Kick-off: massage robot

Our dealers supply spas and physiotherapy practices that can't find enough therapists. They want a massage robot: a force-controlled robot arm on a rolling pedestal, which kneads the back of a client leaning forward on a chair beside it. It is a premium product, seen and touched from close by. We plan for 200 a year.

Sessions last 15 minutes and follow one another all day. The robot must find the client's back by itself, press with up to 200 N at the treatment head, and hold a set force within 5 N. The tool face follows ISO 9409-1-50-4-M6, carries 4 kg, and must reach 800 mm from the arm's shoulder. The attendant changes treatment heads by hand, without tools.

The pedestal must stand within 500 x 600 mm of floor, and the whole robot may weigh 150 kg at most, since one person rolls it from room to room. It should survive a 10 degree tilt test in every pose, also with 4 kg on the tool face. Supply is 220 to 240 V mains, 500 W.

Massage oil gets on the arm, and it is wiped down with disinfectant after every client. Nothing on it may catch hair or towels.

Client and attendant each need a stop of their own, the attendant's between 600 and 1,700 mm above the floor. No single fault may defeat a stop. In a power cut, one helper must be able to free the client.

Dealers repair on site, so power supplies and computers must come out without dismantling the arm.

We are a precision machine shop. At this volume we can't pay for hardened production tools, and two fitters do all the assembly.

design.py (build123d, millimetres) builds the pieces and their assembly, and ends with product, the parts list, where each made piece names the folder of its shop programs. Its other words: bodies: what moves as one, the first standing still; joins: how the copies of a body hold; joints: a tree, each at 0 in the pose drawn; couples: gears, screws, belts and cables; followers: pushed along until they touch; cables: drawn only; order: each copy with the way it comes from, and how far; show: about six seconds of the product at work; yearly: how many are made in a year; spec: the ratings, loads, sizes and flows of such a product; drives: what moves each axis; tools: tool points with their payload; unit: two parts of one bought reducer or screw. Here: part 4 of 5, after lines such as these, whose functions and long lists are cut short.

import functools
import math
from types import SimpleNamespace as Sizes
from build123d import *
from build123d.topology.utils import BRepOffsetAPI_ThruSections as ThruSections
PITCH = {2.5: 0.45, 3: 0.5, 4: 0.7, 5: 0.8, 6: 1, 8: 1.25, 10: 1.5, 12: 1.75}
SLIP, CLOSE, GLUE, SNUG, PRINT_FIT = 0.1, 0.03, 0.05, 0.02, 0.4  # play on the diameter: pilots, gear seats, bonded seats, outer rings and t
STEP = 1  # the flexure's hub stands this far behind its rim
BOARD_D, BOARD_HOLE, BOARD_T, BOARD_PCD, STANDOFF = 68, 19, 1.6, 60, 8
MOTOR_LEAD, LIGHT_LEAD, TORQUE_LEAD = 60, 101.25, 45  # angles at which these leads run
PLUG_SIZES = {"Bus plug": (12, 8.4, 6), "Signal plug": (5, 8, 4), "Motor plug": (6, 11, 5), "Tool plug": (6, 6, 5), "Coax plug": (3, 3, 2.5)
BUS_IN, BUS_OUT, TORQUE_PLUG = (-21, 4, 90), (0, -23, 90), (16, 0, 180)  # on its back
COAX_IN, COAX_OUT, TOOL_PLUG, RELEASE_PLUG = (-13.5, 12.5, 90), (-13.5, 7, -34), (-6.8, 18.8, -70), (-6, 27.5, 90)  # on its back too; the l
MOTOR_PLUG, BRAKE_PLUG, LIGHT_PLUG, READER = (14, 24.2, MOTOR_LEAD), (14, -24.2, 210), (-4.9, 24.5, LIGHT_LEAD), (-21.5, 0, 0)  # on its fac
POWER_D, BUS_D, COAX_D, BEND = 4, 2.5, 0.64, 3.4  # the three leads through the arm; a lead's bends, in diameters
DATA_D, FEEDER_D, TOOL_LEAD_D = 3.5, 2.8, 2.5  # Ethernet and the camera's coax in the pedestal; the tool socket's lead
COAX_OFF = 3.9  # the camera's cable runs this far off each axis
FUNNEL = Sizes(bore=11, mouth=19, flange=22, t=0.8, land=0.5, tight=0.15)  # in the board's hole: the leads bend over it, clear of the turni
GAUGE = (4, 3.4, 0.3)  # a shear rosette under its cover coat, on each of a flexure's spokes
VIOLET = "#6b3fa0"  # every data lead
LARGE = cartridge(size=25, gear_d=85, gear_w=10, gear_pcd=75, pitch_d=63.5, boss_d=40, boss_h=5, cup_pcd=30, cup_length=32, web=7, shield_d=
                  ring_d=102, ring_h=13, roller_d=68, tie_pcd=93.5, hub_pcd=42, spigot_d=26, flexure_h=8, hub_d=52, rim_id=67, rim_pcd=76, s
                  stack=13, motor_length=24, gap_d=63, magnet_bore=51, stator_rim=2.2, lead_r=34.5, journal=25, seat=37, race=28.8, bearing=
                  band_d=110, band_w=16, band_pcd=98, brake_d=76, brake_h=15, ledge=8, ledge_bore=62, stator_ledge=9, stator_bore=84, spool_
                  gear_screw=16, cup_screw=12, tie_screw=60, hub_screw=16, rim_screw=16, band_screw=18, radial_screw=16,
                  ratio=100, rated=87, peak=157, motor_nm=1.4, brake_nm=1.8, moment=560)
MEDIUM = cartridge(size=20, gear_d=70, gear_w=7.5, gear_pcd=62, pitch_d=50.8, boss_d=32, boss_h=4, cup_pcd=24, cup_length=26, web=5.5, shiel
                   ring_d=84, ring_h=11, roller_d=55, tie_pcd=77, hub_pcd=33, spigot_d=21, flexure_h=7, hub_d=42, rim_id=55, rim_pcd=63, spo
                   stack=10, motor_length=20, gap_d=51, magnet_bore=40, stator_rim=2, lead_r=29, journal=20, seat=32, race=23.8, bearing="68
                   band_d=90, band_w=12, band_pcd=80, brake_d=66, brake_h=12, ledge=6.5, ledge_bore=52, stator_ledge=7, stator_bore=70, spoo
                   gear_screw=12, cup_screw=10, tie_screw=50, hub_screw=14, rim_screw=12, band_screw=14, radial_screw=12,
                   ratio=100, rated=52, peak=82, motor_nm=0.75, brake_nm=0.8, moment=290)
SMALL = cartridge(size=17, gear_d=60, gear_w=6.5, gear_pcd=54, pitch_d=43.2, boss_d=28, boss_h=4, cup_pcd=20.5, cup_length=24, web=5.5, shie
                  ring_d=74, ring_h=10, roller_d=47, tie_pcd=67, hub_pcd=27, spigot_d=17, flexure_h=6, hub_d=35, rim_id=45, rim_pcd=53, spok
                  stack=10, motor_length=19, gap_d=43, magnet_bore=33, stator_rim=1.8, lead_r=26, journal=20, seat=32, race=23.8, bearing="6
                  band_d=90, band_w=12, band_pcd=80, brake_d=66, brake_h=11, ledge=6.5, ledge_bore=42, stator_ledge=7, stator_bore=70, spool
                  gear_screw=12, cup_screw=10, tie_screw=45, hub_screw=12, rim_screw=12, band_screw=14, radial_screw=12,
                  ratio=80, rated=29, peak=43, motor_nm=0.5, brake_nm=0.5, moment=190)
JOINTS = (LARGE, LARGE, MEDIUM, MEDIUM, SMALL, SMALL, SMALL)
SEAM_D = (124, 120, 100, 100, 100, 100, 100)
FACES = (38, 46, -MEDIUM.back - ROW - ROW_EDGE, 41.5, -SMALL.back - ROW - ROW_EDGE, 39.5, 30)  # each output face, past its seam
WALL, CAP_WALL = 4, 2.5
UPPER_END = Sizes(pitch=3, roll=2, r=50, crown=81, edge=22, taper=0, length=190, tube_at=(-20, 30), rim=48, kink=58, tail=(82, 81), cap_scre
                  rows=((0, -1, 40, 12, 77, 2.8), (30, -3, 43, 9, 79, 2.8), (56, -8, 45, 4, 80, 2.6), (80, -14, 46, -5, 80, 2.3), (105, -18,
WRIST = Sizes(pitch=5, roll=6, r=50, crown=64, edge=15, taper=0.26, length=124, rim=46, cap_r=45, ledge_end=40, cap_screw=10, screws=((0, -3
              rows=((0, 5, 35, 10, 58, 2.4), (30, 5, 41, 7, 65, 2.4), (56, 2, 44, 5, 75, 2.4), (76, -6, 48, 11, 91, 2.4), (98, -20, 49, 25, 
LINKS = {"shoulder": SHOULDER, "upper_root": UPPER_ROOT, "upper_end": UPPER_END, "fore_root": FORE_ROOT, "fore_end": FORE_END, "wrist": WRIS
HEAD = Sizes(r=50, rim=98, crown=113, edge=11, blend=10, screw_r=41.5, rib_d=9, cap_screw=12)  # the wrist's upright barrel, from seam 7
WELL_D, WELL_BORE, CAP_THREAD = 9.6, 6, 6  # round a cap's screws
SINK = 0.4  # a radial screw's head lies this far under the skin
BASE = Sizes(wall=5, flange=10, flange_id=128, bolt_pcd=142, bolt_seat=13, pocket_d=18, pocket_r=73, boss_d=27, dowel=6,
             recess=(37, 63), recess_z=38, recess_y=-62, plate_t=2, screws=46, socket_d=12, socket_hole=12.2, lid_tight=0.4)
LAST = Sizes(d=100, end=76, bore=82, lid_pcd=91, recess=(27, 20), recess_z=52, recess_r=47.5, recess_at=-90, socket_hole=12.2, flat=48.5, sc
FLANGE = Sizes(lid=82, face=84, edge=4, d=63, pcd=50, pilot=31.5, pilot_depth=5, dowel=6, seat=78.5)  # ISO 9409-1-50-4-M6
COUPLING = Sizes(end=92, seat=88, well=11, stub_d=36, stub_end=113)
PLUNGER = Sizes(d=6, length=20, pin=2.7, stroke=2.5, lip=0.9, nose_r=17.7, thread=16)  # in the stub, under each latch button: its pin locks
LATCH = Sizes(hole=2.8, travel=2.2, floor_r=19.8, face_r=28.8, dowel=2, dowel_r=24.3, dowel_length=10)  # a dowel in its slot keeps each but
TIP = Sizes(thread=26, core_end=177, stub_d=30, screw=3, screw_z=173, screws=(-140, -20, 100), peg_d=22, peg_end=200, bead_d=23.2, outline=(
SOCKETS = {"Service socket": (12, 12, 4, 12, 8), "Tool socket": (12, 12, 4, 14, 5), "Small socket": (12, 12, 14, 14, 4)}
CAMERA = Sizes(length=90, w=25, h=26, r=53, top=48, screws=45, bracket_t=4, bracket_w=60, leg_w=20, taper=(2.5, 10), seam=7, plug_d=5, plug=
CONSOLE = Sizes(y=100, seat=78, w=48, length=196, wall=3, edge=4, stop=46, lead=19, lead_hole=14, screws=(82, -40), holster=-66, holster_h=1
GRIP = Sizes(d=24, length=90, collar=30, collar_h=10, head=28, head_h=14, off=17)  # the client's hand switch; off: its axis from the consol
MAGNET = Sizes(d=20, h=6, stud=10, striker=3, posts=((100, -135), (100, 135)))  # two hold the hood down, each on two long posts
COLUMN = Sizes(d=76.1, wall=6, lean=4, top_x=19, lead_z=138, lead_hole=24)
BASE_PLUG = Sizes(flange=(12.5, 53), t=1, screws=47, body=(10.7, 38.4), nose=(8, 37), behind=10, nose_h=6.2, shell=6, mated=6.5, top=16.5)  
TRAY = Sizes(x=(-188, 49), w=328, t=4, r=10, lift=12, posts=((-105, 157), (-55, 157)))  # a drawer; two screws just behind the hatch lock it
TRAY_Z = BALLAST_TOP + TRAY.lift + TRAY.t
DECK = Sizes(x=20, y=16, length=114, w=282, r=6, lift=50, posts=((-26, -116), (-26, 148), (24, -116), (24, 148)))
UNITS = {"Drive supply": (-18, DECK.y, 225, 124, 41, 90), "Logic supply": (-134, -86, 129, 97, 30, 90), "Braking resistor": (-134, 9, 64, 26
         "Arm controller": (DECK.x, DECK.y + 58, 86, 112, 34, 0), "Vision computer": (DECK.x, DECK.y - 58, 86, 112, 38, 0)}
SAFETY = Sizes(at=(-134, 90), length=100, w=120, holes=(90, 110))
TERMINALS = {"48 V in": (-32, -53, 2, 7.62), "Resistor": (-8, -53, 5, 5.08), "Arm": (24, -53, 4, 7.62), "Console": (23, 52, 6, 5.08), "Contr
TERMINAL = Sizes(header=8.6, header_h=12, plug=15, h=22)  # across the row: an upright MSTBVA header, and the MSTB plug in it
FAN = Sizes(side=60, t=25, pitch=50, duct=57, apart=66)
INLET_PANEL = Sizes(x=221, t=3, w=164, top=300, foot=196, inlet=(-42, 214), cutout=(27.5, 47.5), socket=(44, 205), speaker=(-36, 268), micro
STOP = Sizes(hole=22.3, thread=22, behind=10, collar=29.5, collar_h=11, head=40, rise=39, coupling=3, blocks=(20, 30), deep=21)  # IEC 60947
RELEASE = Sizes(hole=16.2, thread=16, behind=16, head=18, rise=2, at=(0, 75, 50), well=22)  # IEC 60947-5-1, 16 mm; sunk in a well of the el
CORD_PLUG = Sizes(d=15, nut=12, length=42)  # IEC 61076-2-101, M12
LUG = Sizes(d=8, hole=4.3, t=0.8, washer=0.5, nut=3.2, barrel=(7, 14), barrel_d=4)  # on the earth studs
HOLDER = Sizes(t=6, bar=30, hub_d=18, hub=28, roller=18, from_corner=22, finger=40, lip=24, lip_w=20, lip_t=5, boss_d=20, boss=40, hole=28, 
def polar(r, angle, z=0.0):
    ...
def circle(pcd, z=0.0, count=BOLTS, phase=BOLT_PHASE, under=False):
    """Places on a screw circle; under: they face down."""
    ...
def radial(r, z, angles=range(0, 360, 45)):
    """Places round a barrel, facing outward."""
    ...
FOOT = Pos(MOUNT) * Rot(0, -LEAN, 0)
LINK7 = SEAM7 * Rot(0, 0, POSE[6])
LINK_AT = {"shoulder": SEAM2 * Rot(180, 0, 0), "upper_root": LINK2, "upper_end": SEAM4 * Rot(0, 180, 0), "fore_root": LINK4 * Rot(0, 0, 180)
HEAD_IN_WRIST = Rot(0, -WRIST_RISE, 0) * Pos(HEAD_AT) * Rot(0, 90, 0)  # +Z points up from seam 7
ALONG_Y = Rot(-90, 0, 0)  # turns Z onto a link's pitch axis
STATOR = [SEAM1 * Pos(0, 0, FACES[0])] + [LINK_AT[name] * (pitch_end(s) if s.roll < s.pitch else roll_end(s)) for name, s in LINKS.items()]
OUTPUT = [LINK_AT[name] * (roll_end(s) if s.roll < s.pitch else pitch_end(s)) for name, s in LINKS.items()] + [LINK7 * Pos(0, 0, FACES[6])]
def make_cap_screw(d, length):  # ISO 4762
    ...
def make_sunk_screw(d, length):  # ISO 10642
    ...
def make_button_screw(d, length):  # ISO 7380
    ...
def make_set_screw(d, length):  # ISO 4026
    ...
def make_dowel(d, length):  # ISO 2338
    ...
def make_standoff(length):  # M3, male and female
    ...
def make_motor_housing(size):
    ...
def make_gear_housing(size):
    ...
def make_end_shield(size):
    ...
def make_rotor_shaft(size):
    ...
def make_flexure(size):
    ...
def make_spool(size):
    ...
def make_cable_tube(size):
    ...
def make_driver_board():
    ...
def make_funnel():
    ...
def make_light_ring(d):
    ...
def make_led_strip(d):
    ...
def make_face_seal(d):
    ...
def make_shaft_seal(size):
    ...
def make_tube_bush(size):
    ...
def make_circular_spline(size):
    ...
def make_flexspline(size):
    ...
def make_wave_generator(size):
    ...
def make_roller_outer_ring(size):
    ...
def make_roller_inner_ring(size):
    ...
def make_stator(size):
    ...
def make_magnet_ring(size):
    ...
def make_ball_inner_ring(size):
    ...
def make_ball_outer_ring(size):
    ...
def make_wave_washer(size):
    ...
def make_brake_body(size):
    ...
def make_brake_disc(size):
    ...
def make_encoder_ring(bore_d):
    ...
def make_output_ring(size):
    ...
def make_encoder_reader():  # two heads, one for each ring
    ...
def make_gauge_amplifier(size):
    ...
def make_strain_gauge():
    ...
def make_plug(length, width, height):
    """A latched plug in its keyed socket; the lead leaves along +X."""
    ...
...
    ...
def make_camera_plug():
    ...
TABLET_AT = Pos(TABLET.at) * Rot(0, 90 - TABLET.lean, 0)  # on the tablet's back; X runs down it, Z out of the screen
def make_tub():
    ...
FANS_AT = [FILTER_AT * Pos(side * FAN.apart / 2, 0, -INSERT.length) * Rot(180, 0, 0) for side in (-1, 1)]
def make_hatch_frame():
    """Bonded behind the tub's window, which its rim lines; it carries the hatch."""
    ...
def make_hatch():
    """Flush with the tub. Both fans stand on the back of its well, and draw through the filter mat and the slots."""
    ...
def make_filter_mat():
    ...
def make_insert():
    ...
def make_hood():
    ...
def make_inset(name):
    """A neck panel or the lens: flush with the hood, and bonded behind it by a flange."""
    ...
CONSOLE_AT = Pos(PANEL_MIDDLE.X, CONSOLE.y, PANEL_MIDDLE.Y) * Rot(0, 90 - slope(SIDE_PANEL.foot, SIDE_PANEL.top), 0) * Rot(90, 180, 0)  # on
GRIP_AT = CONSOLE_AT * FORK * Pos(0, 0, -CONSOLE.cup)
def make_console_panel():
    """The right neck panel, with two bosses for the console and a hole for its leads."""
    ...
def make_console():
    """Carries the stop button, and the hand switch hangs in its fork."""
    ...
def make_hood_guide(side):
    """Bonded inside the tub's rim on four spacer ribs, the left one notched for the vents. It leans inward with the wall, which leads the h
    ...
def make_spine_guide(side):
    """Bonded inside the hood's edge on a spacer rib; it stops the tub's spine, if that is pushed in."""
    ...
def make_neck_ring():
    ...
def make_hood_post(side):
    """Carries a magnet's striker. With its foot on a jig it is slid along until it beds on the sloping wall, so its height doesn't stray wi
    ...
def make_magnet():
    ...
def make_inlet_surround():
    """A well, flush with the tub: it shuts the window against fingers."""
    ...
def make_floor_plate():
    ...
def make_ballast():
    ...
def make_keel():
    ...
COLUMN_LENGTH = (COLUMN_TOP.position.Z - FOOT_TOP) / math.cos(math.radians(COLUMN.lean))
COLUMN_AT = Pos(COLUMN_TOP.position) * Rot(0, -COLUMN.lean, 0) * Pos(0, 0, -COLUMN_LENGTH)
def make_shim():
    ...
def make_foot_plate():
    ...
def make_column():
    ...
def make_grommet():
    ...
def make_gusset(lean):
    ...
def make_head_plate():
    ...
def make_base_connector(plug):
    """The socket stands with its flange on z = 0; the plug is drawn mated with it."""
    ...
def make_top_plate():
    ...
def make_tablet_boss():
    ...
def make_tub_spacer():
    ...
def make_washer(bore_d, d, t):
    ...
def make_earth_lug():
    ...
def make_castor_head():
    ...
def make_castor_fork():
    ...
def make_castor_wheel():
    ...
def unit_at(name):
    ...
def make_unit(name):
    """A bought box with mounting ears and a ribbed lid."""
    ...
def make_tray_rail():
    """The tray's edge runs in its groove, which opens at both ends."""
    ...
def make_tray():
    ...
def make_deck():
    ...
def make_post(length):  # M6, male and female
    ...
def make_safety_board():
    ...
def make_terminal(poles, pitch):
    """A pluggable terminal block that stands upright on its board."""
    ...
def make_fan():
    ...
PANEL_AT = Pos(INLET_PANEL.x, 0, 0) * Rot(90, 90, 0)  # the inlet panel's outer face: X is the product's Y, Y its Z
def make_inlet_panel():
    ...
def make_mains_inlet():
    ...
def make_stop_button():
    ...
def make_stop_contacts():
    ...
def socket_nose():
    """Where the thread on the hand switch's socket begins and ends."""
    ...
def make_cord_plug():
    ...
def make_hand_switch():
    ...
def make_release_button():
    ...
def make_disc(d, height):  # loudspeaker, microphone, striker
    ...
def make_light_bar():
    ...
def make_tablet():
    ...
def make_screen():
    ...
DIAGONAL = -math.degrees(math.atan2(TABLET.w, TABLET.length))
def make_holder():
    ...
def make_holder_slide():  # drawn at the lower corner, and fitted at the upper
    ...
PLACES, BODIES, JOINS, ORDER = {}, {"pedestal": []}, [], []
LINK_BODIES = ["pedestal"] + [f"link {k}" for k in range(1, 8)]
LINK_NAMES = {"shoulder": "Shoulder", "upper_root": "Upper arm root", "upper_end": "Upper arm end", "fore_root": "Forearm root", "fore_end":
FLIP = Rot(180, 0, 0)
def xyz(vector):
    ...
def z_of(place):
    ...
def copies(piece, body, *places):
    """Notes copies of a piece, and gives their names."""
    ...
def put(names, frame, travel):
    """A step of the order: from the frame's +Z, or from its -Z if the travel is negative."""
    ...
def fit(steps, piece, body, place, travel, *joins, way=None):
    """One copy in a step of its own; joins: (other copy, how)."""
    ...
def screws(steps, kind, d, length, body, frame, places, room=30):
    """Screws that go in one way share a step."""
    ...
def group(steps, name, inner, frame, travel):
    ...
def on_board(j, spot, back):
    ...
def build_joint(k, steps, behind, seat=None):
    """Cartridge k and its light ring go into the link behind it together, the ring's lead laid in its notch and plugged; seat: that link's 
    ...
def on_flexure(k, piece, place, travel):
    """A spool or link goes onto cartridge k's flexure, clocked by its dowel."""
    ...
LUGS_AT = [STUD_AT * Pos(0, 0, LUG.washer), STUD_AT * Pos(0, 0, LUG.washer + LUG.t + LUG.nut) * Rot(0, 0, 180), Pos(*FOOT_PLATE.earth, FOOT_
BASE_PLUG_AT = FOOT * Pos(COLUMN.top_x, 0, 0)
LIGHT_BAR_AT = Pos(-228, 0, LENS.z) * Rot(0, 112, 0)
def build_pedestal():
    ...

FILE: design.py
def build_arm():
    """From the base outward; gives each joint's driving copies."""
    steps = []
    behind = fit(steps, "Arm base", "pedestal", FOOT, 0)
    drives = [build_joint(0, steps, behind)]
    inner, place = [], FOOT * BASE_SOCKET
    fit(inner, "Socket plate", "pedestal", place, 0)
    fit(inner, "Service socket", "pedestal", place * Pos(0, 0, BASE.plate_t), 40)
    fit(inner, "Small socket nut", "pedestal", place * FLIP, 30)
    group(steps, "service socket", inner, place, 50)
    screws(steps, "Button screw", 3, 8, "pedestal", place, [Pos(0, y, BASE.plate_t) for y in (-BASE.screws / 2, BASE.screws / 2)])
    fit(steps, "Socket lid", "pedestal", FOOT, 30, (behind, "press"), way=place)
    group(ORDER, "arm base", steps, FOOT, 50)
    screws(ORDER, "Screw", 8, 22, "pedestal", FOOT, circle(BASE.bolt_pcd, BASE.bolt_seat, 4, 45), room=120)

    for k, (name, s) in enumerate(LINKS.items(), 1):
        body, at, j = LINK_BODIES[k], LINK_AT[name], JOINTS[s.roll]
        row = s is not WRIST and (at * roll_seam(s), radial(SEAM_D[s.roll] / 2 - SINK, roll_row(s)[0]))
        if s.roll < s.pitch:
            on_flexure(s.roll, f"Spool {j.size}", OUTPUT[s.roll], 40)
            behind = fit(ORDER, LINK_NAMES[name], body, at, 80, way=OUTPUT[s.roll])
            screws(ORDER, "Sunk screw", j.big, j.radial_screw, body, *row)
            drives.append(build_joint(k, ORDER, behind))
        else:
            behind = on_flexure(s.pitch, LINK_NAMES[name], at, 70)
            drives.append(build_joint(k, ORDER, behind, row))
        if s is UPPER_END:
            inner = []
            fit(inner, f"{LINK_NAMES[name]} cap", body, at, 0)
            fit(inner, "Release button", body, at * RELEASE_AT, 30)
            fit(inner, "Release nut", body, at * RELEASE_AT * Pos(0, 0, -CAP_WALL) * FLIP, 50)
            group(ORDER, "elbow cap", inner, at * ALONG_Y, 60)
        else:
            fit(ORDER, f"{LINK_NAMES[name]} cap", body, at, 60, way=at * ALONG_Y)
        screws(ORDER, "Screw", 3, s.cap_screw, body, at, cap_screw_places(s, s.rim + s.cap_screw - CAP_THREAD))
    head = LINK_AT["wrist"] * HEAD_IN_WRIST
    fit(ORDER, "Head cap", "link 6", head, 30)
    screws(ORDER, "Screw", 3, HEAD.cap_screw, "link 6", head, head_screw_places(HEAD.rim + HEAD.cap_screw - CAP_THREAD))
    return drives


CAMERA_AT = LINK7 * Pos(CAMERA.r + CAMERA.w / 2, 0, CAMERA.top)
CAMERA_PLUG = Pos(CAMERA.r + CAMERA.plug_in, 0, LAST.lead_z) * Rot(0, -90, 0)


def build_tool():
    body = "link 7"
    on_flexure(6, "Last link", LINK7, 50)
    fit(ORDER, "Tool socket", body, LINK7 * LAST_SOCKET, 40)
    fit(ORDER, "Camera bracket", body, LINK7, 40, way=LINK7 * Rot(0, 90, 0))
    screws(ORDER, "Sunk screw", 3, 10, body, LINK7, bracket_screws(CAMERA.r - 0.5))
    camera = fit(ORDER, "Depth camera", body, CAMERA_AT, 60)
    screws(ORDER, "Button screw", 3, 8, body, CAMERA_AT, [Pos(0, y, -CAMERA.bracket_t) * FLIP for y in (-CAMERA.screws / 2, CAMERA.screws / 2)])
    fit(ORDER, "Camera plug", body, LINK7 * CAMERA_PLUG, 20, (camera, "press"))  # from inside the link
    flange = fit(ORDER, "Tool flange", body, LINK7, 30)
    screws(ORDER, "Screw", 3, 8, body, LINK7, circle(LAST.lid_pcd, FLANGE.seat))
    fit(ORDER, "Dowel 6x12", body, LINK7 * Pos(FLANGE.pcd / 2, 0, FLANGE.face - 6), 30, (flange, "press"))
    fit(ORDER, "Tool coupling", body, LINK7, 30)
    screws(ORDER, "Button screw", 6, 12, body, LINK7, circle(FLANGE.pcd, COUPLING.seat, 4, 45))
    steps, pins = [], []
    for k, place in enumerate(latch_places(PLUNGER.nose_r), 1):
        plunger = copies("Plunger body", body, LINK7 * place) + copies("Plunger pin", f"plunger {k}", LINK7 * place)
        ORDER.append(put(plunger, LINK7 * place, -50))
        pins.append(plunger[1])
    adapter = fit(steps, "Tool adapter", body, LINK7, 0)
    for k, (place, (hole, _)) in enumerate(zip(latch_places(0), latch_dowels()), 1):
        fit(steps, "Latch button", f"latch {k}", LINK7 * place, 15)
        fit(steps, f"Dowel {LATCH.dowel}x{LATCH.dowel_length}", body, LINK7 * hole * Pos(0, 0, -LATCH.dowel_length - 0.2), 20, (adapter, "press"))
    fit(steps, "Tip body", body, LINK7, 30)
    screws(steps, "Sunk screw", 8, 30, body, LINK7, [ADAPTER_FLOOR * Pos(0, 0, -SINK)])
    core = fit(steps, "Tip core", body, LINK7, 30)
    screws(steps, "Set screw", TIP.screw, 6, body, LINK7, radial((TIP.stub_d - SLIP) / 2 + 6, TIP.screw_z, TIP.screws))
    fit(steps, "Tip", body, LINK7, 40, (core, "snap"))
    group(ORDER, "tool", steps, LINK7, 40)
    JOINS.extend([adapter, pin, "snap"] for pin in pins)  # the ramp pushes the pins back, and they click into their holes


def build_tablet():
    holder = fit(ORDER, "Tablet holder", "pedestal", TABLET_AT, 60)
    screws(ORDER, "Sunk screw", 8, 40, "pedestal", TABLET_AT, [Pos(0, 0, -SINK)])
    names, diagonal = copies("Tablet", "pedestal", TABLET_AT) + copies("Tablet screen", "pedestal", TABLET_AT), TABLET_AT * Rot(0, 0, DIAGONAL) * Rot(0, -90, 0)
    ORDER.append({"put": names, "path": [xyz(z_of(diagonal) * (HOLDER.lip + 4)), xyz(z_of(TABLET_AT) * 50)]})
    fit(ORDER, "Tablet claw", "pedestal", TABLET_AT * Rot(0, 0, 180), 60, (holder, "clamp"), (names[0], "clamp"), way=diagonal)


# ================================================================ leads
def lead(d, colour, *corners):
    """A cable along (body, point) corners, each of them rounded."""
    ways = [(b - a).normalized() for (_, a), (_, b) in zip(corners, corners[1:])]
    through = [(*corners[0], ways[0])]
    for (body, point), before, after in zip(corners[1:], ways, ways[1:]):
        half, radius = math.radians(before.get_angle(after)) / 2, BEND * d
        reach = radius * math.tan(half)
        if half > 0.3:
            through += [(body, point - before * reach, before), (body, point + (after - before).normalized() * radius * (1 / math.cos(half) - 1), (before + after).normalized()), (body, point + after * reach, after)]
        elif half > 0.06:
            through += [(body, point - before * reach, before), (body, point + after * reach, after)]
        else:
            through.append((body, point, (before + after).normalized()))
    through.append((*corners[-1], ways[-1]))
    return {"d": d, "finish": f"{colour} rubber", "through": [[body, xyz(point), xyz(way)] for body, point, way in through]}


def on(body, frame, *points):
    return [(body, (frame * Pos(point)).position) for point in points]


def mouth(j, spot, piece, back=True, ahead=0.0, aside=0.0):
    """A point in front of a plug on the driver board."""
    length, _, height = PLUG_SIZES[piece]
    return (on_board(j, spot, back) * Pos(length / 2 + ahead, aside, height / 2)).position


def bus_in(k, aside):
    """The last corners of the lead that feeds driver k."""
    j, body, at = JOINTS[k], LINK_BODIES[k], STATOR[k]
    end, corner = (mouth(j, BUS_IN, "Bus plug", ahead=ahead, aside=aside) for ahead in (0, 15))
    if k in (1, 3, 5):
        return on(body, at, end + (0, 62, 0), end)
    return on(body, at, corner, end) if k == 6 else on(body, at, corner - (0, 0, 26), corner, end)


def coax_in(k):
    """The last corners of the camera's cable before driver k; from the side, it passes over the board's screw."""
    j, body, at = JOINTS[k], LINK_BODIES[k], STATOR[k]
    end, corner = (mouth(j, COAX_IN, "Coax plug", ahead=ahead) for ahead in (0, 3))
    if k in (0, 2, 4):
        return on(body, at, corner - (0, 0, 30), corner, end)
    return on(body, at, corner + (0, 13 if k == 6 else 55, -4), corner + (0, 4, -4), corner, end)


def into_tube(k, start, x, y):
    """From a plug on driver k, over its funnel and into the cable tube."""
    return on(LINK_BODIES[k], STATOR[k], start, (x, y, start.Z), (x, y, start.Z + 22))


def bus_lead(k, d, colour, aside):
    """From driver k to the next."""
    j, out, turned = JOINTS[k], LINK_BODIES[k + 1], OUTPUT[k]
    start = mouth(j, BUS_OUT, "Bus plug", aside=aside)
    x, rise = start.X, j.ledge + j.big + 4.5
    way = into_tube(k, start, x, d / 2) + on(out, turned, (x, 0, -22))
    if k == 5:
        way += on(out, LINK_AT["wrist"], (x, 53.5, 0), (x, 53.5, 55)) + on(out, LINK_AT["wrist"] * HEAD_IN_WRIST, (50, aside - 21, 60))
    else:
        way += on(out, turned, *(((x, 0, rise), (x, -34, rise)) if k % 2 else ((x, 0, 16),)))
    return lead(d, colour, *way, *bus_in(k + 1, aside))


def coax_lead(k):
    """From driver k to the next, and from the last to the camera."""
    j, out, turned, y = JOINTS[k], LINK_BODIES[k + 1], OUTPUT[k], COAX_OFF
    rise = j.ledge + j.big + 4.5 + y
    way = into_tube(k, mouth(j, COAX_OUT, "Coax plug"), 1 - FUNNEL.bore / 2, 1) + on(out, turned, (0, y, -22))
    if k == 6:
        return lead(COAX_D, "black", *way, *on(out, LINK7, (0, y, LAST.lead_z), (CAMERA_PLUG * Pos(0, 0, CAMERA.plug)).position))
    if k == 5:
        way += on(out, LINK_AT["wrist"], (0, 53.5 + y, -y), (0, 53.5 + y, 55)) + on(out, LINK_AT["wrist"] * HEAD_IN_WRIST, (50, -14, 61))
    else:
        way += on(out, turned, *(((0, y, rise), (0, -62, rise)) if k % 2 else ((0, y, 16),)))
    return lead(COAX_D, "black", *way, *coax_in(k + 1))


def tool_lead():
    socket = LAST_SOCKET * Pos(0, 0, -SOCKETS["Tool socket"][3])
    way = into_tube(6, mouth(SMALL, TOOL_PLUG, "Tool plug"), 0, 0) + on("link 7", OUTPUT[6], (0, 0, -22))
    return lead(TOOL_LEAD_D, "orange", *way, *on("link 7", LINK7, (0, 0, LAST.recess_z), socket.position))


def release_leads():
    """From the elbow's driver, in a loop, into the back of the release button."""
    cores = []
    for aside in (-0.7, 0.7):
        start, corner = (mouth(JOINTS[3], RELEASE_PLUG, "Signal plug", ahead=ahead, aside=aside) for ahead in (0, 7))
        end = (STATOR[3].inverse() * LINK_AT["upper_end"] * RELEASE_AT * Pos(aside, 0, -RELEASE.behind)).position
        cores.append(lead(1.2, "blue", *on("link 3", STATOR[3], start, corner, (corner.X, corner.Y, end.Z + 6), end + (0, 0, 6), end)))
    return cores


def arm_leads(k):
    j, fixed, out, at, turned = JOINTS[k], LINK_BODIES[k], LINK_BODIES[k + 1], STATOR[k], OUTPUT[k]
    leads = [coax_lead(k), *([tool_lead()] if k == 6 else [bus_lead(k, POWER_D, "orange", -2), bus_lead(k, BUS_D, VIOLET, 2)])]
    coil, plug = polar(j.lead_r, MOTOR_LEAD), Vector(*MOTOR_PLUG[:2], j.board_face + PLUG_SIZES["Motor plug"][2])
    leads.append(lead(3, "black", *on(fixed, at, coil + (0, 0, j.floor + 1), coil + (0, 0, j.back - 3), plug + (0, 0, 3.5), plug)))
    for colour, aside in (("red", -0.7), ("black", 0.7)):
        end, corner = (mouth(j, BRAKE_PLUG, "Signal plug", False, ahead, aside) for ahead in (0, 8))
        leads.append(lead(1.2, colour, *on(fixed, at, (corner.X, corner.Y, j.brake_back), corner, end)))
    amplifier, inside, end, x = polar(j.hub_d / 2 + 1.5, TORQUE_LEAD), polar(j.tube / 2 - 2.2, TORQUE_LEAD), mouth(j, TORQUE_PLUG, "Signal plug"), FUNNEL.bore / 2 - 1.2
    over = [(j.hub_d / 2 + 1.9, TORQUE_LEAD + angle) for angle in (180, 144, 114, 84, 46, 10)]  # from the far amplifier to the near one
    for colour, aside in (("grey", -0.45), ("purple", 0.45)):  # two twisted pairs: supply and data
        leads.append(lead(0.9, colour, *on(out, turned * Pos(polar(aside, TORQUE_LEAD + 90)), amplifier - (0, 0, STEP + 0.5), amplifier + (0, 0, 4), inside + (0, 0, 4), inside - (0, 0, 12)),
                          *on(fixed, at * Pos(0, aside), (x, 0, j.tube_end + 12), (x, 0, end.Z), end)))
        arc = [polar(r + aside, angle, 3) for r, angle in over]
        leads.append(lead(0.9, colour, *on(out, turned, arc[0] - (0, 0, STEP + 3.5), *arc, arc[-1] - (0, 0, STEP + 3.5))))
    for spoke, side in ((0, 1), (90, -1), (180, 1), (270, -1)):  # from each gauge to its amplifier
        gauge, pad = (polar(j.hub_d / 2 + 1.5, spoke + side * angle, 1.5) for angle in (0, 32))
        leads.append(lead(0.6, "white", *on(out, turned, gauge - (0, 0, STEP + 1.5 - GAUGE[2]), gauge, pad, pad - (0, 0, STEP + 2))))
    end, seam, beside = mouth(j, LIGHT_PLUG, "Signal plug", False), -FACES[k], j.brake_d / 2 + 1
    way = [polar(r, LIGHT_LEAD, z) for r, z in ((SEAM_D[k] / 2 - 5.8, seam + 1.4), (j.light_r, seam - 2.2), (j.light_r, j.back + 2), (beside, j.back + 2), (beside, end.Z))]
    return leads + [lead(1, colour, *on(fixed, at * Pos(polar(aside, LIGHT_LEAD + 90)), *way, end)) for colour, aside in (("blue", -0.5), ("white", 0.5))]


def pedestal_leads():
    ground, p = Location(), INLET_PANEL
    here = lambda *points: on("pedestal", ground, *points)

    def lid(name, x, y):
        return (unit_at(name) * Pos(x, y, UNITS[name][4])).position

    def terminal(name):
        x, y, _, _ = TERMINALS[name]
        return Vector(SAFETY.at[0] + x, SAFETY.at[1] + y, TRAY_Z + STANDOFF + BOARD_T + TERMINAL.h)

    def hop(d, colour, a, b, level, *between):
        """Up from one terminal, across and down onto the other."""
        return lead(d, colour, *here(a, *[(x, y, level) for x, y in (tuple(a)[:2], *between, tuple(b)[:2])], b))

    def from_panel(d, colour, spot, depth, side, end, level):
        """From the back of the inlet panel, past the column, and down onto a terminal."""
        start = (PANEL_AT * Pos(*spot, -depth)).position
        return lead(d, colour, *here(start, start - (2.4 * d, 0, 0), (start.X - 2.4 * d - 14, side, start.Z + 15), (110, side, level), (end.X, end.Y, level), end))

    def up_column(d, colour, start, level, y, *last, thin=None):
        """Two leads: up the column to the base socket, and from the base plug on; thin: the second's diameter, if it differs."""
        hole = (COLUMN_AT * Pos(0, y, COLUMN.lead_z)).position
        return (lead(d, colour, *here(start, (start.X, start.Y, level), (hole.X - 75, y, level)), *on("pedestal", COLUMN_AT, (-55, y, COLUMN.lead_z), (0, y, COLUMN.lead_z), (0, y, COLUMN_LENGTH - 30)),
                     *on("pedestal", BASE_PLUG_AT, (0, y, -BASE_PLUG.behind))),
                lead(thin or d, colour, *on("pedestal", BASE_PLUG_AT, (0, 2 * y, BASE_PLUG.top), (0, 2 * y, BASE_PLUG.top + 12)), *last))

    def from_console(d, colour, start, y, x, end):
        """From the stop button, through the neck panel, down beside the column, and onto the console's terminal."""
        inside = on("pedestal", CONSOLE_AT, start, (start[0], y, start[2]), (start[0], y, -47), (start[0], y - 80, -50))
        return lead(d, colour, *inside, *here((x, 50, 420), (x - 20, 90, 310), (end.X, end.Y, 275), end))

    fans = [place * Pos(0, 0, FAN.t - 3) for place in FANS_AT]
    cord = PANEL_AT * Pos(*p.socket, socket_nose()[0] + CORD_PLUG.length)
    socket = BASE_SOCKET * Pos(0, 0, BASE.plate_t - SOCKETS["Service socket"][3])
    pin = (PANEL_AT * Pos(p.inlet[0] + 10, p.inlet[1], -28)).position
    (first, ahead), (second, on_from), (frame, before) = [[(lug * Pos(-LUG.barrel[1] - reach, 0, LUG.barrel_d / 2)).position for reach in (0, 10)] for lug in LUGS_AT]
    bar, usb, cores = (LIGHT_BAR_AT * Pos(0, 0, 2)).position, lid("Vision computer", 20, 45), (("red", -1), ("black", 1))
    controller, computer = (lambda x, y: lid("Arm controller", x, y)), (lambda x, y: lid("Vision computer", x, y))
    return [
        from_panel(6, "black", p.inlet, 28, -66, lid("Drive supply", -104, 50), 274),
        hop(6, "black", lid("Drive supply", -84, 50), lid("Logic supply", -50, 20), 240),
        lead(2.5, "yellow", *here(pin, pin - (9, 0, 0), (pin.X - 9, ahead.Y, ahead.Z), ahead, first)),
        lead(2.5, "yellow", *here(second, on_from, (before.X, before.Y, 220), before, frame)),
        hop(6, "red", lid("Drive supply", 0, 50), terminal("48 V in"), 240),
        hop(4, "grey", controller(-36, 30), terminal("Controller"), 280),
        *[hop(2, colour, lid("Release battery", -20, 5 * s), terminal("Battery") + (5 * s, 0, 0), 252 + 3 * s, (3 * s - 100, -110), (3 * s - 100, 70)) for colour, s in (("white", -1), ("black", 0), ("red", 1))],  # charge, ground, output
        hop(3, "red", lid("Logic supply", 50, -42), controller(-36, -45), 278),
        hop(3, "red", lid("Logic supply", 20, -42), computer(-36, -10), 282),
        *[hop(2.5, colour, lid("Braking resistor", 20 + 2.5 * s, 0), terminal("Resistor") + (7.6 + 2.5 * s, 0, 0), 221) for colour, s in cores],
        *[hop(1.6, "white", lid("Braking resistor", 2.5 * s, 0), terminal("Resistor") + (2.5 * s - 7.6, 0, 0), 221) for _, s in cores],
        from_console(3, "yellow", (3, CONSOLE.stop - STOP.blocks[1] / 2, 4 - STOP.deep), CONSOLE.lead + 1, 150, terminal("Console")),
        from_panel(3, "yellow", p.socket, SOCKETS["Small socket"][3], 76, terminal("Hand switch"), 269),
        lead(4, "black", *on("pedestal", cord, (0, 0, 0), (0, 0, 18)), *here((280, 110, 215), (255, 165, 310), (215, 140, 430)), *on("pedestal", GRIP_AT, (0, 0, -GRIP.length - 50), (0, 0, -GRIP.length))),
        hop(DATA_D, VIOLET, controller(0, -42), computer(0, 42), 281),
        *[from_panel(1.6, colour, (p.speaker[0] + s, p.speaker[1]), p.t + 14, s - 60, computer(36, s - 15), 286) for colour, s in cores],
        *[from_panel(1.6, colour, (p.microphone[0] + s, p.microphone[1]), p.t + 5, s + 66, computer(36, s + 50), 286) for colour, s in cores],
        *[lead(1.6, colour, *on("pedestal", Pos(s, 0, 0), *[(fan * Pos(0, 0, reach)).position for reach in (0, 12)], (fan.position.X, 160, 276), (end.X, end.Y, 276), end))
          for fan, end in zip(fans, (controller(-24, 48), controller(36, 48))) for colour, s in cores],
        *[lead(1.6, colour, *on("pedestal", Pos(0, s, 0), bar, bar + z_of(LIGHT_BAR_AT) * 10, (-200, 10, 275), (-16, 74, 286), controller(-36, 0))) for colour, s in cores],
        lead(3, "white", *here(usb, (usb.X, usb.Y, 327), (110, 56, 327), (195, 56, 327), (195, HOLDER.lead_y, 420)),  # charges the tablet
             *on("pedestal", TABLET_AT, (60, HOLDER.lead_y, -38), (0, HOLDER.lead_y, -38), (0, HOLDER.lead_y, -12), (0, 45, -12), (0, 45, 0))),
        *up_column(POWER_D, "orange", terminal("Arm"), 295, 5.5, *bus_in(0, 2)),
        *up_column(BUS_D, VIOLET, controller(-10, -20), 300, 1.6, *bus_in(0, -2)),
        *up_column(FEEDER_D, "black", computer(-20, 30), 300, -1.8, *coax_in(0), thin=COAX_D),
        *up_column(DATA_D, VIOLET, controller(-30, -25), 305, -5.2, *on("pedestal", FOOT, (0, -30, BASE.recess_z), socket.position)),
    ]


build_pedestal()
DRIVES = build_arm()
build_tool()
build_tablet()

if __name__ == "__main__":
    assembly = Compound(children=[
        *[at * make_floor_plate() for at in PLACES["Floor plate"]],  # Floor plate
        *[at * make_keel() for at in PLACES["Keel"]],  # Keel
        *[at * make_ballast() for at in PLACES["Ballast plate"]],  # Ballast plate
        *[at * make_shim() for at in PLACES["Shim plate"]],  # Shim plate
        *[at * make_foot_plate() for at in PLACES["Foot plate"]],  # Foot plate
        *[at * make_column() for at in PLACES["Column"]],  # Column
        *[at * make_gusset(COLUMN.lean) for at in PLACES["Front gusset"]],  # Front gusset
        *[at * make_gusset(0) for at in PLACES["Side gusset"]],  # Side gusset
        *[at * make_head_plate() for at in PLACES["Head plate"]],  # Head plate
        *[at * make_tablet_boss() for at in PLACES["Tablet boss"]],  # Tablet boss
        *[at * make_grommet() for at in PLACES["Grommet"]],  # Grommet
        *[at * make_post(TRAY.lift) for at in PLACES["Short post"]],  # Short post
        *[at * make_inlet_panel() for at in PLACES["Inlet panel"]],  # Inlet panel
        *[at * make_mains_inlet() for at in PLACES["Mains inlet"]],  # Mains inlet
        *[at * make_round_socket(*SOCKETS["Small socket"]) for at in PLACES["Small socket"]],  # Small socket
        *[at * make_panel_nut(12, 15, 3) for at in PLACES["Small socket nut"]],  # Small socket nut
        *[at * make_cord_plug() for at in PLACES["Hand switch plug"]],  # Hand switch plug
        *[at * make_hand_switch() for at in PLACES["Hand switch"]],  # Hand switch
        *[at * make_console() for at in PLACES["Stop console"]],  # Stop console
        *[at * make_release_button() for at in PLACES["Release button"]],  # Release button
        *[at * make_panel_nut(RELEASE.thread, 19, 3) for at in PLACES["Release nut"]],  # Release nut
        *[at * make_stop_button() for at in PLACES["Stop button"]],  # Stop button
        *[at * make_panel_nut(22, 27, 6) for at in PLACES["Button nut"]],  # Button nut
        *[at * make_stop_contacts() for at in PLACES["Stop contacts"]],  # Stop contacts
        *[at * make_disc(40, 14) for at in PLACES["Loudspeaker"]],  # Loudspeaker
        *[at * make_disc(10, 5) for at in PLACES["Microphone"]],  # Microphone
        *[at * make_washer(LUG.hole, LUG.d, LUG.washer) for at in PLACES["Lock washer"]],  # Lock washer
        *[at * make_earth_lug() for at in PLACES["Earth lug"]],  # Earth lug
        *[at * make_panel_nut(4, 7, LUG.nut) for at in PLACES["Nut M4"]],  # Nut M4
        *[at * make_tub_spacer() for at in PLACES["Tub spacer"]],  # Tub spacer
        *[at * make_tub() for at in PLACES["Tub"]],  # Tub
        *[at * make_hatch_frame() for at in PLACES["Hatch frame"]],  # Hatch frame
        *[at * make_hatch() for at in PLACES["Service hatch"]],  # Service hatch
        *[at * make_insert() for at in PLACES["Insert M4"]],  # Insert M4
        *[at * make_filter_mat() for at in PLACES["Filter mat"]],  # Filter mat
        *[at * make_washer(6.4, 18, 1.6) for at in PLACES["Large washer"]],  # Large washer
        *[at * make_inlet_surround() for at in PLACES["Inlet surround"]],  # Inlet surround
        *[at * make_castor_head() for at in PLACES["Castor head"]],  # Castor head
        *[at * make_castor_fork() for at in PLACES["Castor fork"]],  # Castor fork
        *[at * make_castor_wheel() for at in PLACES["Castor wheel"]],  # Castor wheel
        *[at * make_tray_rail() for at in PLACES["Tray rail"]],  # Tray rail
        *[at * make_tray() for at in PLACES["Tray"]],  # Tray
        *[at * make_post(DECK.lift) for at in PLACES["Long post"]],  # Long post
        *[at * make_panel_nut(6, 10, 5.2) for at in PLACES["Nut M6"]],  # Nut M6
        *[at * make_standoff(STANDOFF) for at in PLACES["Standoff"]],  # Standoff
        *[at * make_safety_board() for at in PLACES["Safety board"]],  # Safety board
        *[at * make_terminal(2, 7.62) for at in PLACES["Power terminal"]],  # Power terminal
        *[at * make_terminal(4, 7.62) for at in PLACES["Arm terminal"]],  # Arm terminal
        *[at * make_terminal(3, 5.08) for at in PLACES["Terminal 3"]],  # Terminal 3
        *[at * make_terminal(4, 5.08) for at in PLACES["Terminal 4"]],  # Terminal 4
        *[at * make_terminal(5, 5.08) for at in PLACES["Terminal 5"]],  # Terminal 5
        *[at * make_terminal(6, 5.08) for at in PLACES["Terminal 6"]],  # Terminal 6
        *[at * make_terminal(8, 5.08) for at in PLACES["Terminal 8"]],  # Terminal 8
        *[at * make_unit("Drive supply") for at in PLACES["Drive supply"]],  # Drive supply
        *[at * make_unit("Logic supply") for at in PLACES["Logic supply"]],  # Logic supply
        *[at * make_unit("Braking resistor") for at in PLACES["Braking resistor"]],  # Braking resistor
        *[at * make_unit("Release battery") for at in PLACES["Release battery"]],  # Release battery
        *[at * make_fan() for at in PLACES["Fan"]],  # Fan
        *[at * make_deck() for at in PLACES["Deck"]],  # Deck
        *[at * make_unit("Arm controller") for at in PLACES["Arm controller"]],  # Arm controller
        *[at * make_unit("Vision computer") for at in PLACES["Vision computer"]],  # Vision computer
        *[at * make_magnet() for at in PLACES["Magnet"]],  # Magnet
        *[at * make_hood_guide(-1) for at in PLACES["Left hood guide"]],  # Left hood guide
        *[at * make_hood_guide(1) for at in PLACES["Right hood guide"]],  # Right hood guide
        *[at * make_hood() for at in PLACES["Hood"]],  # Hood
        *[at * make_spine_guide(-1) for at in PLACES["Left spine guide"]],  # Left spine guide
        *[at * make_spine_guide(1) for at in PLACES["Right spine guide"]],  # Right spine guide
        *[at * make_inset("left") for at in PLACES["Left neck panel"]],  # Left neck panel
        *[at * make_console_panel() for at in PLACES["Right neck panel"]],  # Right neck panel
        *[at * make_inset("front") for at in PLACES["Front neck panel"]],  # Front neck panel
        *[at * make_inset("lens") for at in PLACES["Lens"]],  # Lens
        *[at * make_light_bar() for at in PLACES["Light bar"]],  # Light bar
        *[at * make_hood_post(-1) for at in PLACES["Left hood post"]],  # Left hood post
        *[at * make_disc(MAGNET.d, MAGNET.striker) for at in PLACES["Striker"]],  # Striker
        *[at * make_hood_post(1) for at in PLACES["Right hood post"]],  # Right hood post
        *[at * make_top_plate() for at in PLACES["Top plate"]],  # Top plate
        *[at * make_neck_ring() for at in PLACES["Neck ring"]],  # Neck ring
        *[at * make_base_connector(False) for at in PLACES["Base socket"]],  # Base socket
        *[at * make_standoff(BASE_PLUG.mated) for at in PLACES["Jack post"]],  # Jack post
        *[at * make_base_connector(True) for at in PLACES["Base plug"]],  # Base plug
        *[at * make_arm_base() for at in PLACES["Arm base"]],  # Arm base
        *[at * make_motor_housing(25) for at in PLACES["Motor housing 25"]],  # Motor housing 25

        *[at * make_stator(25) for at in PLACES["Stator 25"]],  # Stator 25
        *[at * make_wave_washer(25) for at in PLACES["Wave washer 37"]],  # Wave washer 37
        *[at * make_rotor_shaft(25) for at in PLACES["Rotor shaft 25"]],  # Rotor shaft 25
        *[at * make_magnet_ring(25) for at in PLACES["Magnet ring 25"]],  # Magnet ring 25
        *[at * make_ball_inner_ring(25) for at in PLACES["Inner ring 6805"]],  # Inner ring 6805
        *[at * make_ball_outer_ring(25) for at in PLACES["Outer ring 6805"]],  # Outer ring 6805
        *[at * make_gear_housing(25) for at in PLACES["Gear housing 25"]],  # Gear housing 25
        *[at * make_end_shield(25) for at in PLACES["End shield 25"]],  # End shield 25
        *[at * make_circular_spline(25) for at in PLACES["Circular spline 25"]],  # Circular spline 25
        *[at * make_wave_generator(25) for at in PLACES["Wave generator 25"]],  # Wave generator 25
        *[at * make_roller_outer_ring(25) for at in PLACES["Roller outer ring 25"]],  # Roller outer ring 25
        *[at * make_roller_inner_ring(25) for at in PLACES["Roller inner ring 25"]],  # Roller inner ring 25
        *[at * make_flexspline(25) for at in PLACES["Flexspline 25"]],  # Flexspline 25
        *[at * make_flexure(25) for at in PLACES["Torque flexure 25"]],  # Torque flexure 25
        *[at * make_gauge_amplifier(25) for at in PLACES["Gauge amplifier 25"]],  # Gauge amplifier 25
        *[at * make_strain_gauge() for at in PLACES["Strain gauge"]],  # Strain gauge
        *[at * make_cable_tube(25) for at in PLACES["Cable tube 25"]],  # Cable tube 25
        *[at * make_shaft_seal(25) for at in PLACES["Shaft seal 20"]],  # Shaft seal 20
        *[at * make_tube_bush(25) for at in PLACES["Tube bush 20"]],  # Tube bush 20
        *[at * make_brake_body(25) for at in PLACES["Brake body 25"]],  # Brake body 25
        *[at * make_brake_disc(25) for at in PLACES["Brake disc 25"]],  # Brake disc 25
        *[at * make_encoder_ring(LARGE.hub_seat) for at in PLACES["Motor encoder ring 25"]],  # Motor encoder ring 25
        *[at * make_output_ring(25) for at in PLACES["Output encoder ring 20"]],  # Output encoder ring 20
        *[at * make_driver_board() for at in PLACES["Driver board"]],  # Driver board
        *[at * make_plug(*PLUG_SIZES["Bus plug"]) for at in PLACES["Bus plug"]],  # Bus plug
        *[at * make_plug(*PLUG_SIZES["Signal plug"]) for at in PLACES["Signal plug"]],  # Signal plug
        *[at * make_plug(*PLUG_SIZES["Motor plug"]) for at in PLACES["Motor plug"]],  # Motor plug
        *[at * make_plug(*PLUG_SIZES["Tool plug"]) for at in PLACES["Tool plug"]],  # Tool plug
        *[at * make_plug(*PLUG_SIZES["Coax plug"]) for at in PLACES["Coax plug"]],  # Coax plug
        *[at * make_funnel() for at in PLACES["Cable funnel"]],  # Cable funnel
        *[at * make_encoder_reader() for at in PLACES["Encoder reader"]],  # Encoder reader
        *[at * make_light_ring(124) for at in PLACES["Light ring 124"]],  # Light ring 124
        *[at * make_led_strip(124) for at in PLACES["LED strip 124"]],  # LED strip 124
        *[at * make_face_seal(124) for at in PLACES["Face seal 124"]],  # Face seal 124
        *[at * make_socket_plate() for at in PLACES["Socket plate"]],  # Socket plate
        *[at * make_round_socket(*SOCKETS["Service socket"]) for at in PLACES["Service socket"]],  # Service socket
        *[at * make_socket_lid() for at in PLACES["Socket lid"]],  # Socket lid
        *[at * make_spool(25) for at in PLACES["Spool 25"]],  # Spool 25
        *[at * make_link("shoulder") for at in PLACES["Shoulder"]],  # Shoulder
        *[at * make_light_ring(120) for at in PLACES["Light ring 120"]],  # Light ring 120
        *[at * make_led_strip(120) for at in PLACES["LED strip 120"]],  # LED strip 120
        *[at * make_face_seal(120) for at in PLACES["Face seal 120"]],  # Face seal 120
        *[at * make_cap("shoulder") for at in PLACES["Shoulder cap"]],  # Shoulder cap
        *[at * make_link("upper_root") for at in PLACES["Upper arm root"]],  # Upper arm root
        *[at * make_motor_housing(20) for at in PLACES["Motor housing 20"]],  # Motor housing 20
        *[at * make_stator(20) for at in PLACES["Stator 20"]],  # Stator 20
        *[at * make_wave_washer(20) for at in PLACES["Wave washer 32"]],  # Wave washer 32
        *[at * make_rotor_shaft(20) for at in PLACES["Rotor shaft 20"]],  # Rotor shaft 20
        *[at * make_magnet_ring(20) for at in PLACES["Magnet ring 20"]],  # Magnet ring 20
        *[at * make_ball_inner_ring(20) for at in PLACES["Inner ring 6804"]],  # Inner ring 6804
        *[at * make_ball_outer_ring(20) for at in PLACES["Outer ring 6804"]],  # Outer ring 6804
        *[at * make_gear_housing(20) for at in PLACES["Gear housing 20"]],  # Gear housing 20
        *[at * make_end_shield(20) for at in PLACES["End shield 20"]],  # End shield 20
        *[at * make_circular_spline(20) for at in PLACES["Circular spline 20"]],  # Circular spline 20
        *[at * make_wave_generator(20) for at in PLACES["Wave generator 20"]],  # Wave generator 20
        *[at * make_roller_outer_ring(20) for at in PLACES["Roller outer ring 20"]],  # Roller outer ring 20
        *[at * make_roller_inner_ring(20) for at in PLACES["Roller inner ring 20"]],  # Roller inner ring 20
        *[at * make_flexspline(20) for at in PLACES["Flexspline 20"]],  # Flexspline 20
        *[at * make_flexure(20) for at in PLACES["Torque flexure 20"]],  # Torque flexure 20
        *[at * make_gauge_amplifier(20) for at in PLACES["Gauge amplifier 20"]],  # Gauge amplifier 20
        *[at * make_cable_tube(20) for at in PLACES["Cable tube 20"]],  # Cable tube 20
        *[at * make_shaft_seal(20) for at in PLACES["Shaft seal 16"]],  # Shaft seal 16
        *[at * make_tube_bush(20) for at in PLACES["Tube bush 16"]],  # Tube bush 16
        *[at * make_brake_body(20) for at in PLACES["Brake body 20"]],  # Brake body 20
        *[at * make_brake_disc(20) for at in PLACES["Brake disc 20"]],  # Brake disc 20
        *[at * make_encoder_ring(MEDIUM.hub_seat) for at in PLACES["Motor encoder ring 20"]],  # Motor encoder ring 20
        *[at * make_output_ring(20) for at in PLACES["Output encoder ring 16"]],  # Output encoder ring 16
        *[at * make_light_ring(100) for at in PLACES["Light ring 100"]],  # Light ring 100
        *[at * make_led_strip(100) for at in PLACES["LED strip 100"]],  # LED strip 100
        *[at * make_face_seal(100) for at in PLACES["Face seal 100"]],  # Face seal 100
        *[at * make_cap("upper_root") for at in PLACES["Upper arm root cap"]],  # Upper arm root cap
        *[at * make_spool(20) for at in PLACES["Spool 20"]],  # Spool 20
        *[at * make_link("upper_end") for at in PLACES["Upper arm end"]],  # Upper arm end
        *[at * make_cap("upper_end") for at in PLACES["Upper arm end cap"]],  # Upper arm end cap
        *[at * make_link("fore_root") for at in PLACES["Forearm root"]],  # Forearm root
        *[at * make_motor_housing(17) for at in PLACES["Motor housing 17"]],  # Motor housing 17
        *[at * make_stator(17) for at in PLACES["Stator 17"]],  # Stator 17
        *[at * make_rotor_shaft(17) for at in PLACES["Rotor shaft 17"]],  # Rotor shaft 17
        *[at * make_magnet_ring(17) for at in PLACES["Magnet ring 17"]],  # Magnet ring 17
        *[at * make_gear_housing(17) for at in PLACES["Gear housing 17"]],  # Gear housing 17
        *[at * make_end_shield(17) for at in PLACES["End shield 17"]],  # End shield 17
        *[at * make_circular_spline(17) for at in PLACES["Circular spline 17"]],  # Circular spline 17
        *[at * make_wave_generator(17) for at in PLACES["Wave generator 17"]],  # Wave generator 17
        *[at * make_roller_outer_ring(17) for at in PLACES["Roller outer ring 17"]],  # Roller outer ring 17
        *[at * make_roller_inner_ring(17) for at in PLACES["Roller inner ring 17"]],  # Roller inner ring 17
        *[at * make_flexspline(17) for at in PLACES["Flexspline 17"]],  # Flexspline 17
        *[at * make_flexure(17) for at in PLACES["Torque flexure 17"]],  # Torque flexure 17
        *[at * make_gauge_amplifier(17) for at in PLACES["Gauge amplifier 17"]],  # Gauge amplifier 17
        *[at * make_cable_tube(17) for at in PLACES["Cable tube 17"]],  # Cable tube 17
        *[at * make_shaft_seal(17) for at in PLACES["Shaft seal 13"]],  # Shaft seal 13
        *[at * make_tube_bush(17) for at in PLACES["Tube bush 13"]],  # Tube bush 13
        *[at * make_brake_body(17) for at in PLACES["Brake body 17"]],  # Brake body 17
        *[at * make_brake_disc(17) for at in PLACES["Brake disc 17"]],  # Brake disc 17
        *[at * make_output_ring(17) for at in PLACES["Output encoder ring 13"]],  # Output encoder ring 13
        *[at * make_cap("fore_root") for at in PLACES["Forearm root cap"]],  # Forearm root cap
        *[at * make_spool(17) for at in PLACES["Spool 17"]],  # Spool 17
        *[at * make_link("fore_end") for at in PLACES["Forearm end"]],  # Forearm end
        *[at * make_cap("fore_end") for at in PLACES["Forearm end cap"]],  # Forearm end cap
        *[at * make_wrist() for at in PLACES["Wrist"]],  # Wrist
        *[at * make_cap("wrist") for at in PLACES["Wrist cap"]],  # Wrist cap
        *[at * make_head_cap() for at in PLACES["Head cap"]],  # Head cap
        *[at * make_last_link() for at in PLACES["Last link"]],  # Last link
        *[at * make_round_socket(*SOCKETS["Tool socket"]) for at in PLACES["Tool socket"]],  # Tool socket
        *[at * make_camera_bracket() for at in PLACES["Camera bracket"]],  # Camera bracket
        *[at * make_camera() for at in PLACES["Depth camera"]],  # Depth camera
        *[at * make_camera_plug() for at in PLACES["Camera plug"]],  # Camera plug
        *[at * make_tool_flange() for at in PLACES["Tool flange"]],  # Tool flange
        *[at * make_coupling() for at in PLACES["Tool coupling"]],  # Tool coupling
        *[at * make_plunger_body() for at in PLACES["Plunger body"]],  # Plunger body
        *[at * make_plunger_pin() for at in PLACES["Plunger pin"]],  # Plunger pin
        *[at * make_adapter() for at in PLACES["Tool adapter"]],  # Tool adapter
        *[at * make_tip_body() for at in PLACES["Tip body"]],  # Tip body
        *[at * make_tip_core() for at in PLACES["Tip core"]],  # Tip core
        *[at * make_tip() for at in PLACES["Tip"]],  # Tip
        *[at * make_latch_button() for at in PLACES["Latch button"]],  # Latch button
        *[at * make_holder() for at in PLACES["Tablet holder"]],  # Tablet holder
        *[at * make_tablet() for at in PLACES["Tablet"]],  # Tablet
        *[at * make_screen() for at in PLACES["Tablet screen"]],  # Tablet screen
        *[at * make_holder_slide() for at in PLACES["Tablet claw"]],  # Tablet claw
        *[at * make_button_screw(3, 6) for at in PLACES["Button screw M3x6"]],  # Button screw M3x6
        *[at * make_button_screw(3, 8) for at in PLACES["Button screw M3x8"]],  # Button screw M3x8
        *[at * make_button_screw(4, 10) for at in PLACES["Button screw M4x10"]],  # Button screw M4x10
        *[at * make_button_screw(4, 12) for at in PLACES["Button screw M4x12"]],  # Button screw M4x12
        *[at * make_button_screw(6, 12) for at in PLACES["Button screw M6x12"]],  # Button screw M6x12
        *[at * make_button_screw(6, 30) for at in PLACES["Button screw M6x30"]],  # Button screw M6x30
        *[at * make_dowel(2, 10) for at in PLACES["Dowel 2x10"]],  # Dowel 2x10
        *[at * make_dowel(3, 8) for at in PLACES["Dowel 3x8"]],  # Dowel 3x8
        *[at * make_dowel(3, 10) for at in PLACES["Dowel 3x10"]],  # Dowel 3x10
        *[at * make_dowel(4, 10) for at in PLACES["Dowel 4x10"]],  # Dowel 4x10
        *[at * make_dowel(6, 12) for at in PLACES["Dowel 6x12"]],  # Dowel 6x12
        *[at * make_dowel(6, 16) for at in PLACES["Dowel 6x16"]],  # Dowel 6x16
        *[at * make_cap_screw(3, 8) for at in PLACES["Screw M3x8"]],  # Screw M3x8
        *[at * make_cap_screw(3, 10) for at in PLACES["Screw M3x10"]],  # Screw M3x10
        *[at * make_cap_screw(3, 12) for at in PLACES["Screw M3x12"]],  # Screw M3x12
        *[at * make_cap_screw(3, 16) for at in PLACES["Screw M3x16"]],  # Screw M3x16
        *[at * make_cap_screw(3, 20) for at in PLACES["Screw M3x20"]],  # Screw M3x20
        *[at * make_cap_screw(3, 45) for at in PLACES["Screw M3x45"]],  # Screw M3x45
        *[at * make_cap_screw(3, 50) for at in PLACES["Screw M3x50"]],  # Screw M3x50
        *[at * make_cap_screw(4, 6) for at in PLACES["Screw M4x6"]],  # Screw M4x6
        *[at * make_cap_screw(4, 10) for at in PLACES["Screw M4x10"]],  # Screw M4x10
        *[at * make_cap_screw(4, 12) for at in PLACES["Screw M4x12"]],  # Screw M4x12
        *[at * make_cap_screw(4, 14) for at in PLACES["Screw M4x14"]],  # Screw M4x14
        *[at * make_cap_screw(4, 16) for at in PLACES["Screw M4x16"]],  # Screw M4x16
        *[at * make_cap_screw(4, 30) for at in PLACES["Screw M4x30"]],  # Screw M4x30
        *[at * make_cap_screw(4, 60) for at in PLACES["Screw M4x60"]],  # Screw M4x60
        *[at * make_cap_screw(5, 12) for at in PLACES["Screw M5x12"]],  # Screw M5x12
        *[at * make_cap_screw(5, 16) for at in PLACES["Screw M5x16"]],  # Screw M5x16
        *[at * make_cap_screw(5, 18) for at in PLACES["Screw M5x18"]],  # Screw M5x18
        *[at * make_cap_screw(6, 10) for at in PLACES["Screw M6x10"]],  # Screw M6x10
        *[at * make_cap_screw(8, 22) for at in PLACES["Screw M8x22"]],  # Screw M8x22
        *[at * make_cap_screw(10, 70) for at in PLACES["Screw M10x70"]],  # Screw M10x70
        *[at * make_cap_screw(10, 90) for at in PLACES["Screw M10x90"]],  # Screw M10x90
        *[at * make_set_screw(3, 6) for at in PLACES["Set screw M3x6"]],  # Set screw M3x6
        *[at * make_sunk_screw(3, 10) for at in PLACES["Sunk screw M3x10"]],  # Sunk screw M3x10
        *[at * make_sunk_screw(4, 12) for at in PLACES["Sunk screw M4x12"]],  # Sunk screw M4x12
        *[at * make_sunk_screw(5, 16) for at in PLACES["Sunk screw M5x16"]],  # Sunk screw M5x16
        *[at * make_sunk_screw(8, 20) for at in PLACES["Sunk screw M8x20"]],  # Sunk screw M8x20
        *[at * make_sunk_screw(8, 25) for at in PLACES["Sunk screw M8x25"]],  # Sunk screw M8x25
        *[at * make_sunk_screw(8, 30) for at in PLACES["Sunk screw M8x30"]],  # Sunk screw M8x30
        *[at * make_sunk_screw(8, 40) for at in PLACES["Sunk screw M8x40"]],  # Sunk screw M8x40
    ])


# ================================================================ product
SILVER, WHITE, GLOW = "#c4c5c8 paint", "#f1f1f3 paint", "#a6efff plastic"


def made(material, finish, *names):
    return {name: {"folder": name.lower().replace(" ", "_"), "material": material, "finish": finish} for name in names}


def bought(what, material, finish, grams, **more):
    return {"bought": what, "material": material, "finish": finish, "grams": grams, **more}


def threads(d, places, depth, male=False, pitch=None):
    return [{"male": male, "d": d, "pitch": pitch or PITCH[d], "from": xyz(place.position), "to": xyz((place * Pos(0, 0, -depth)).position)} for place in places]
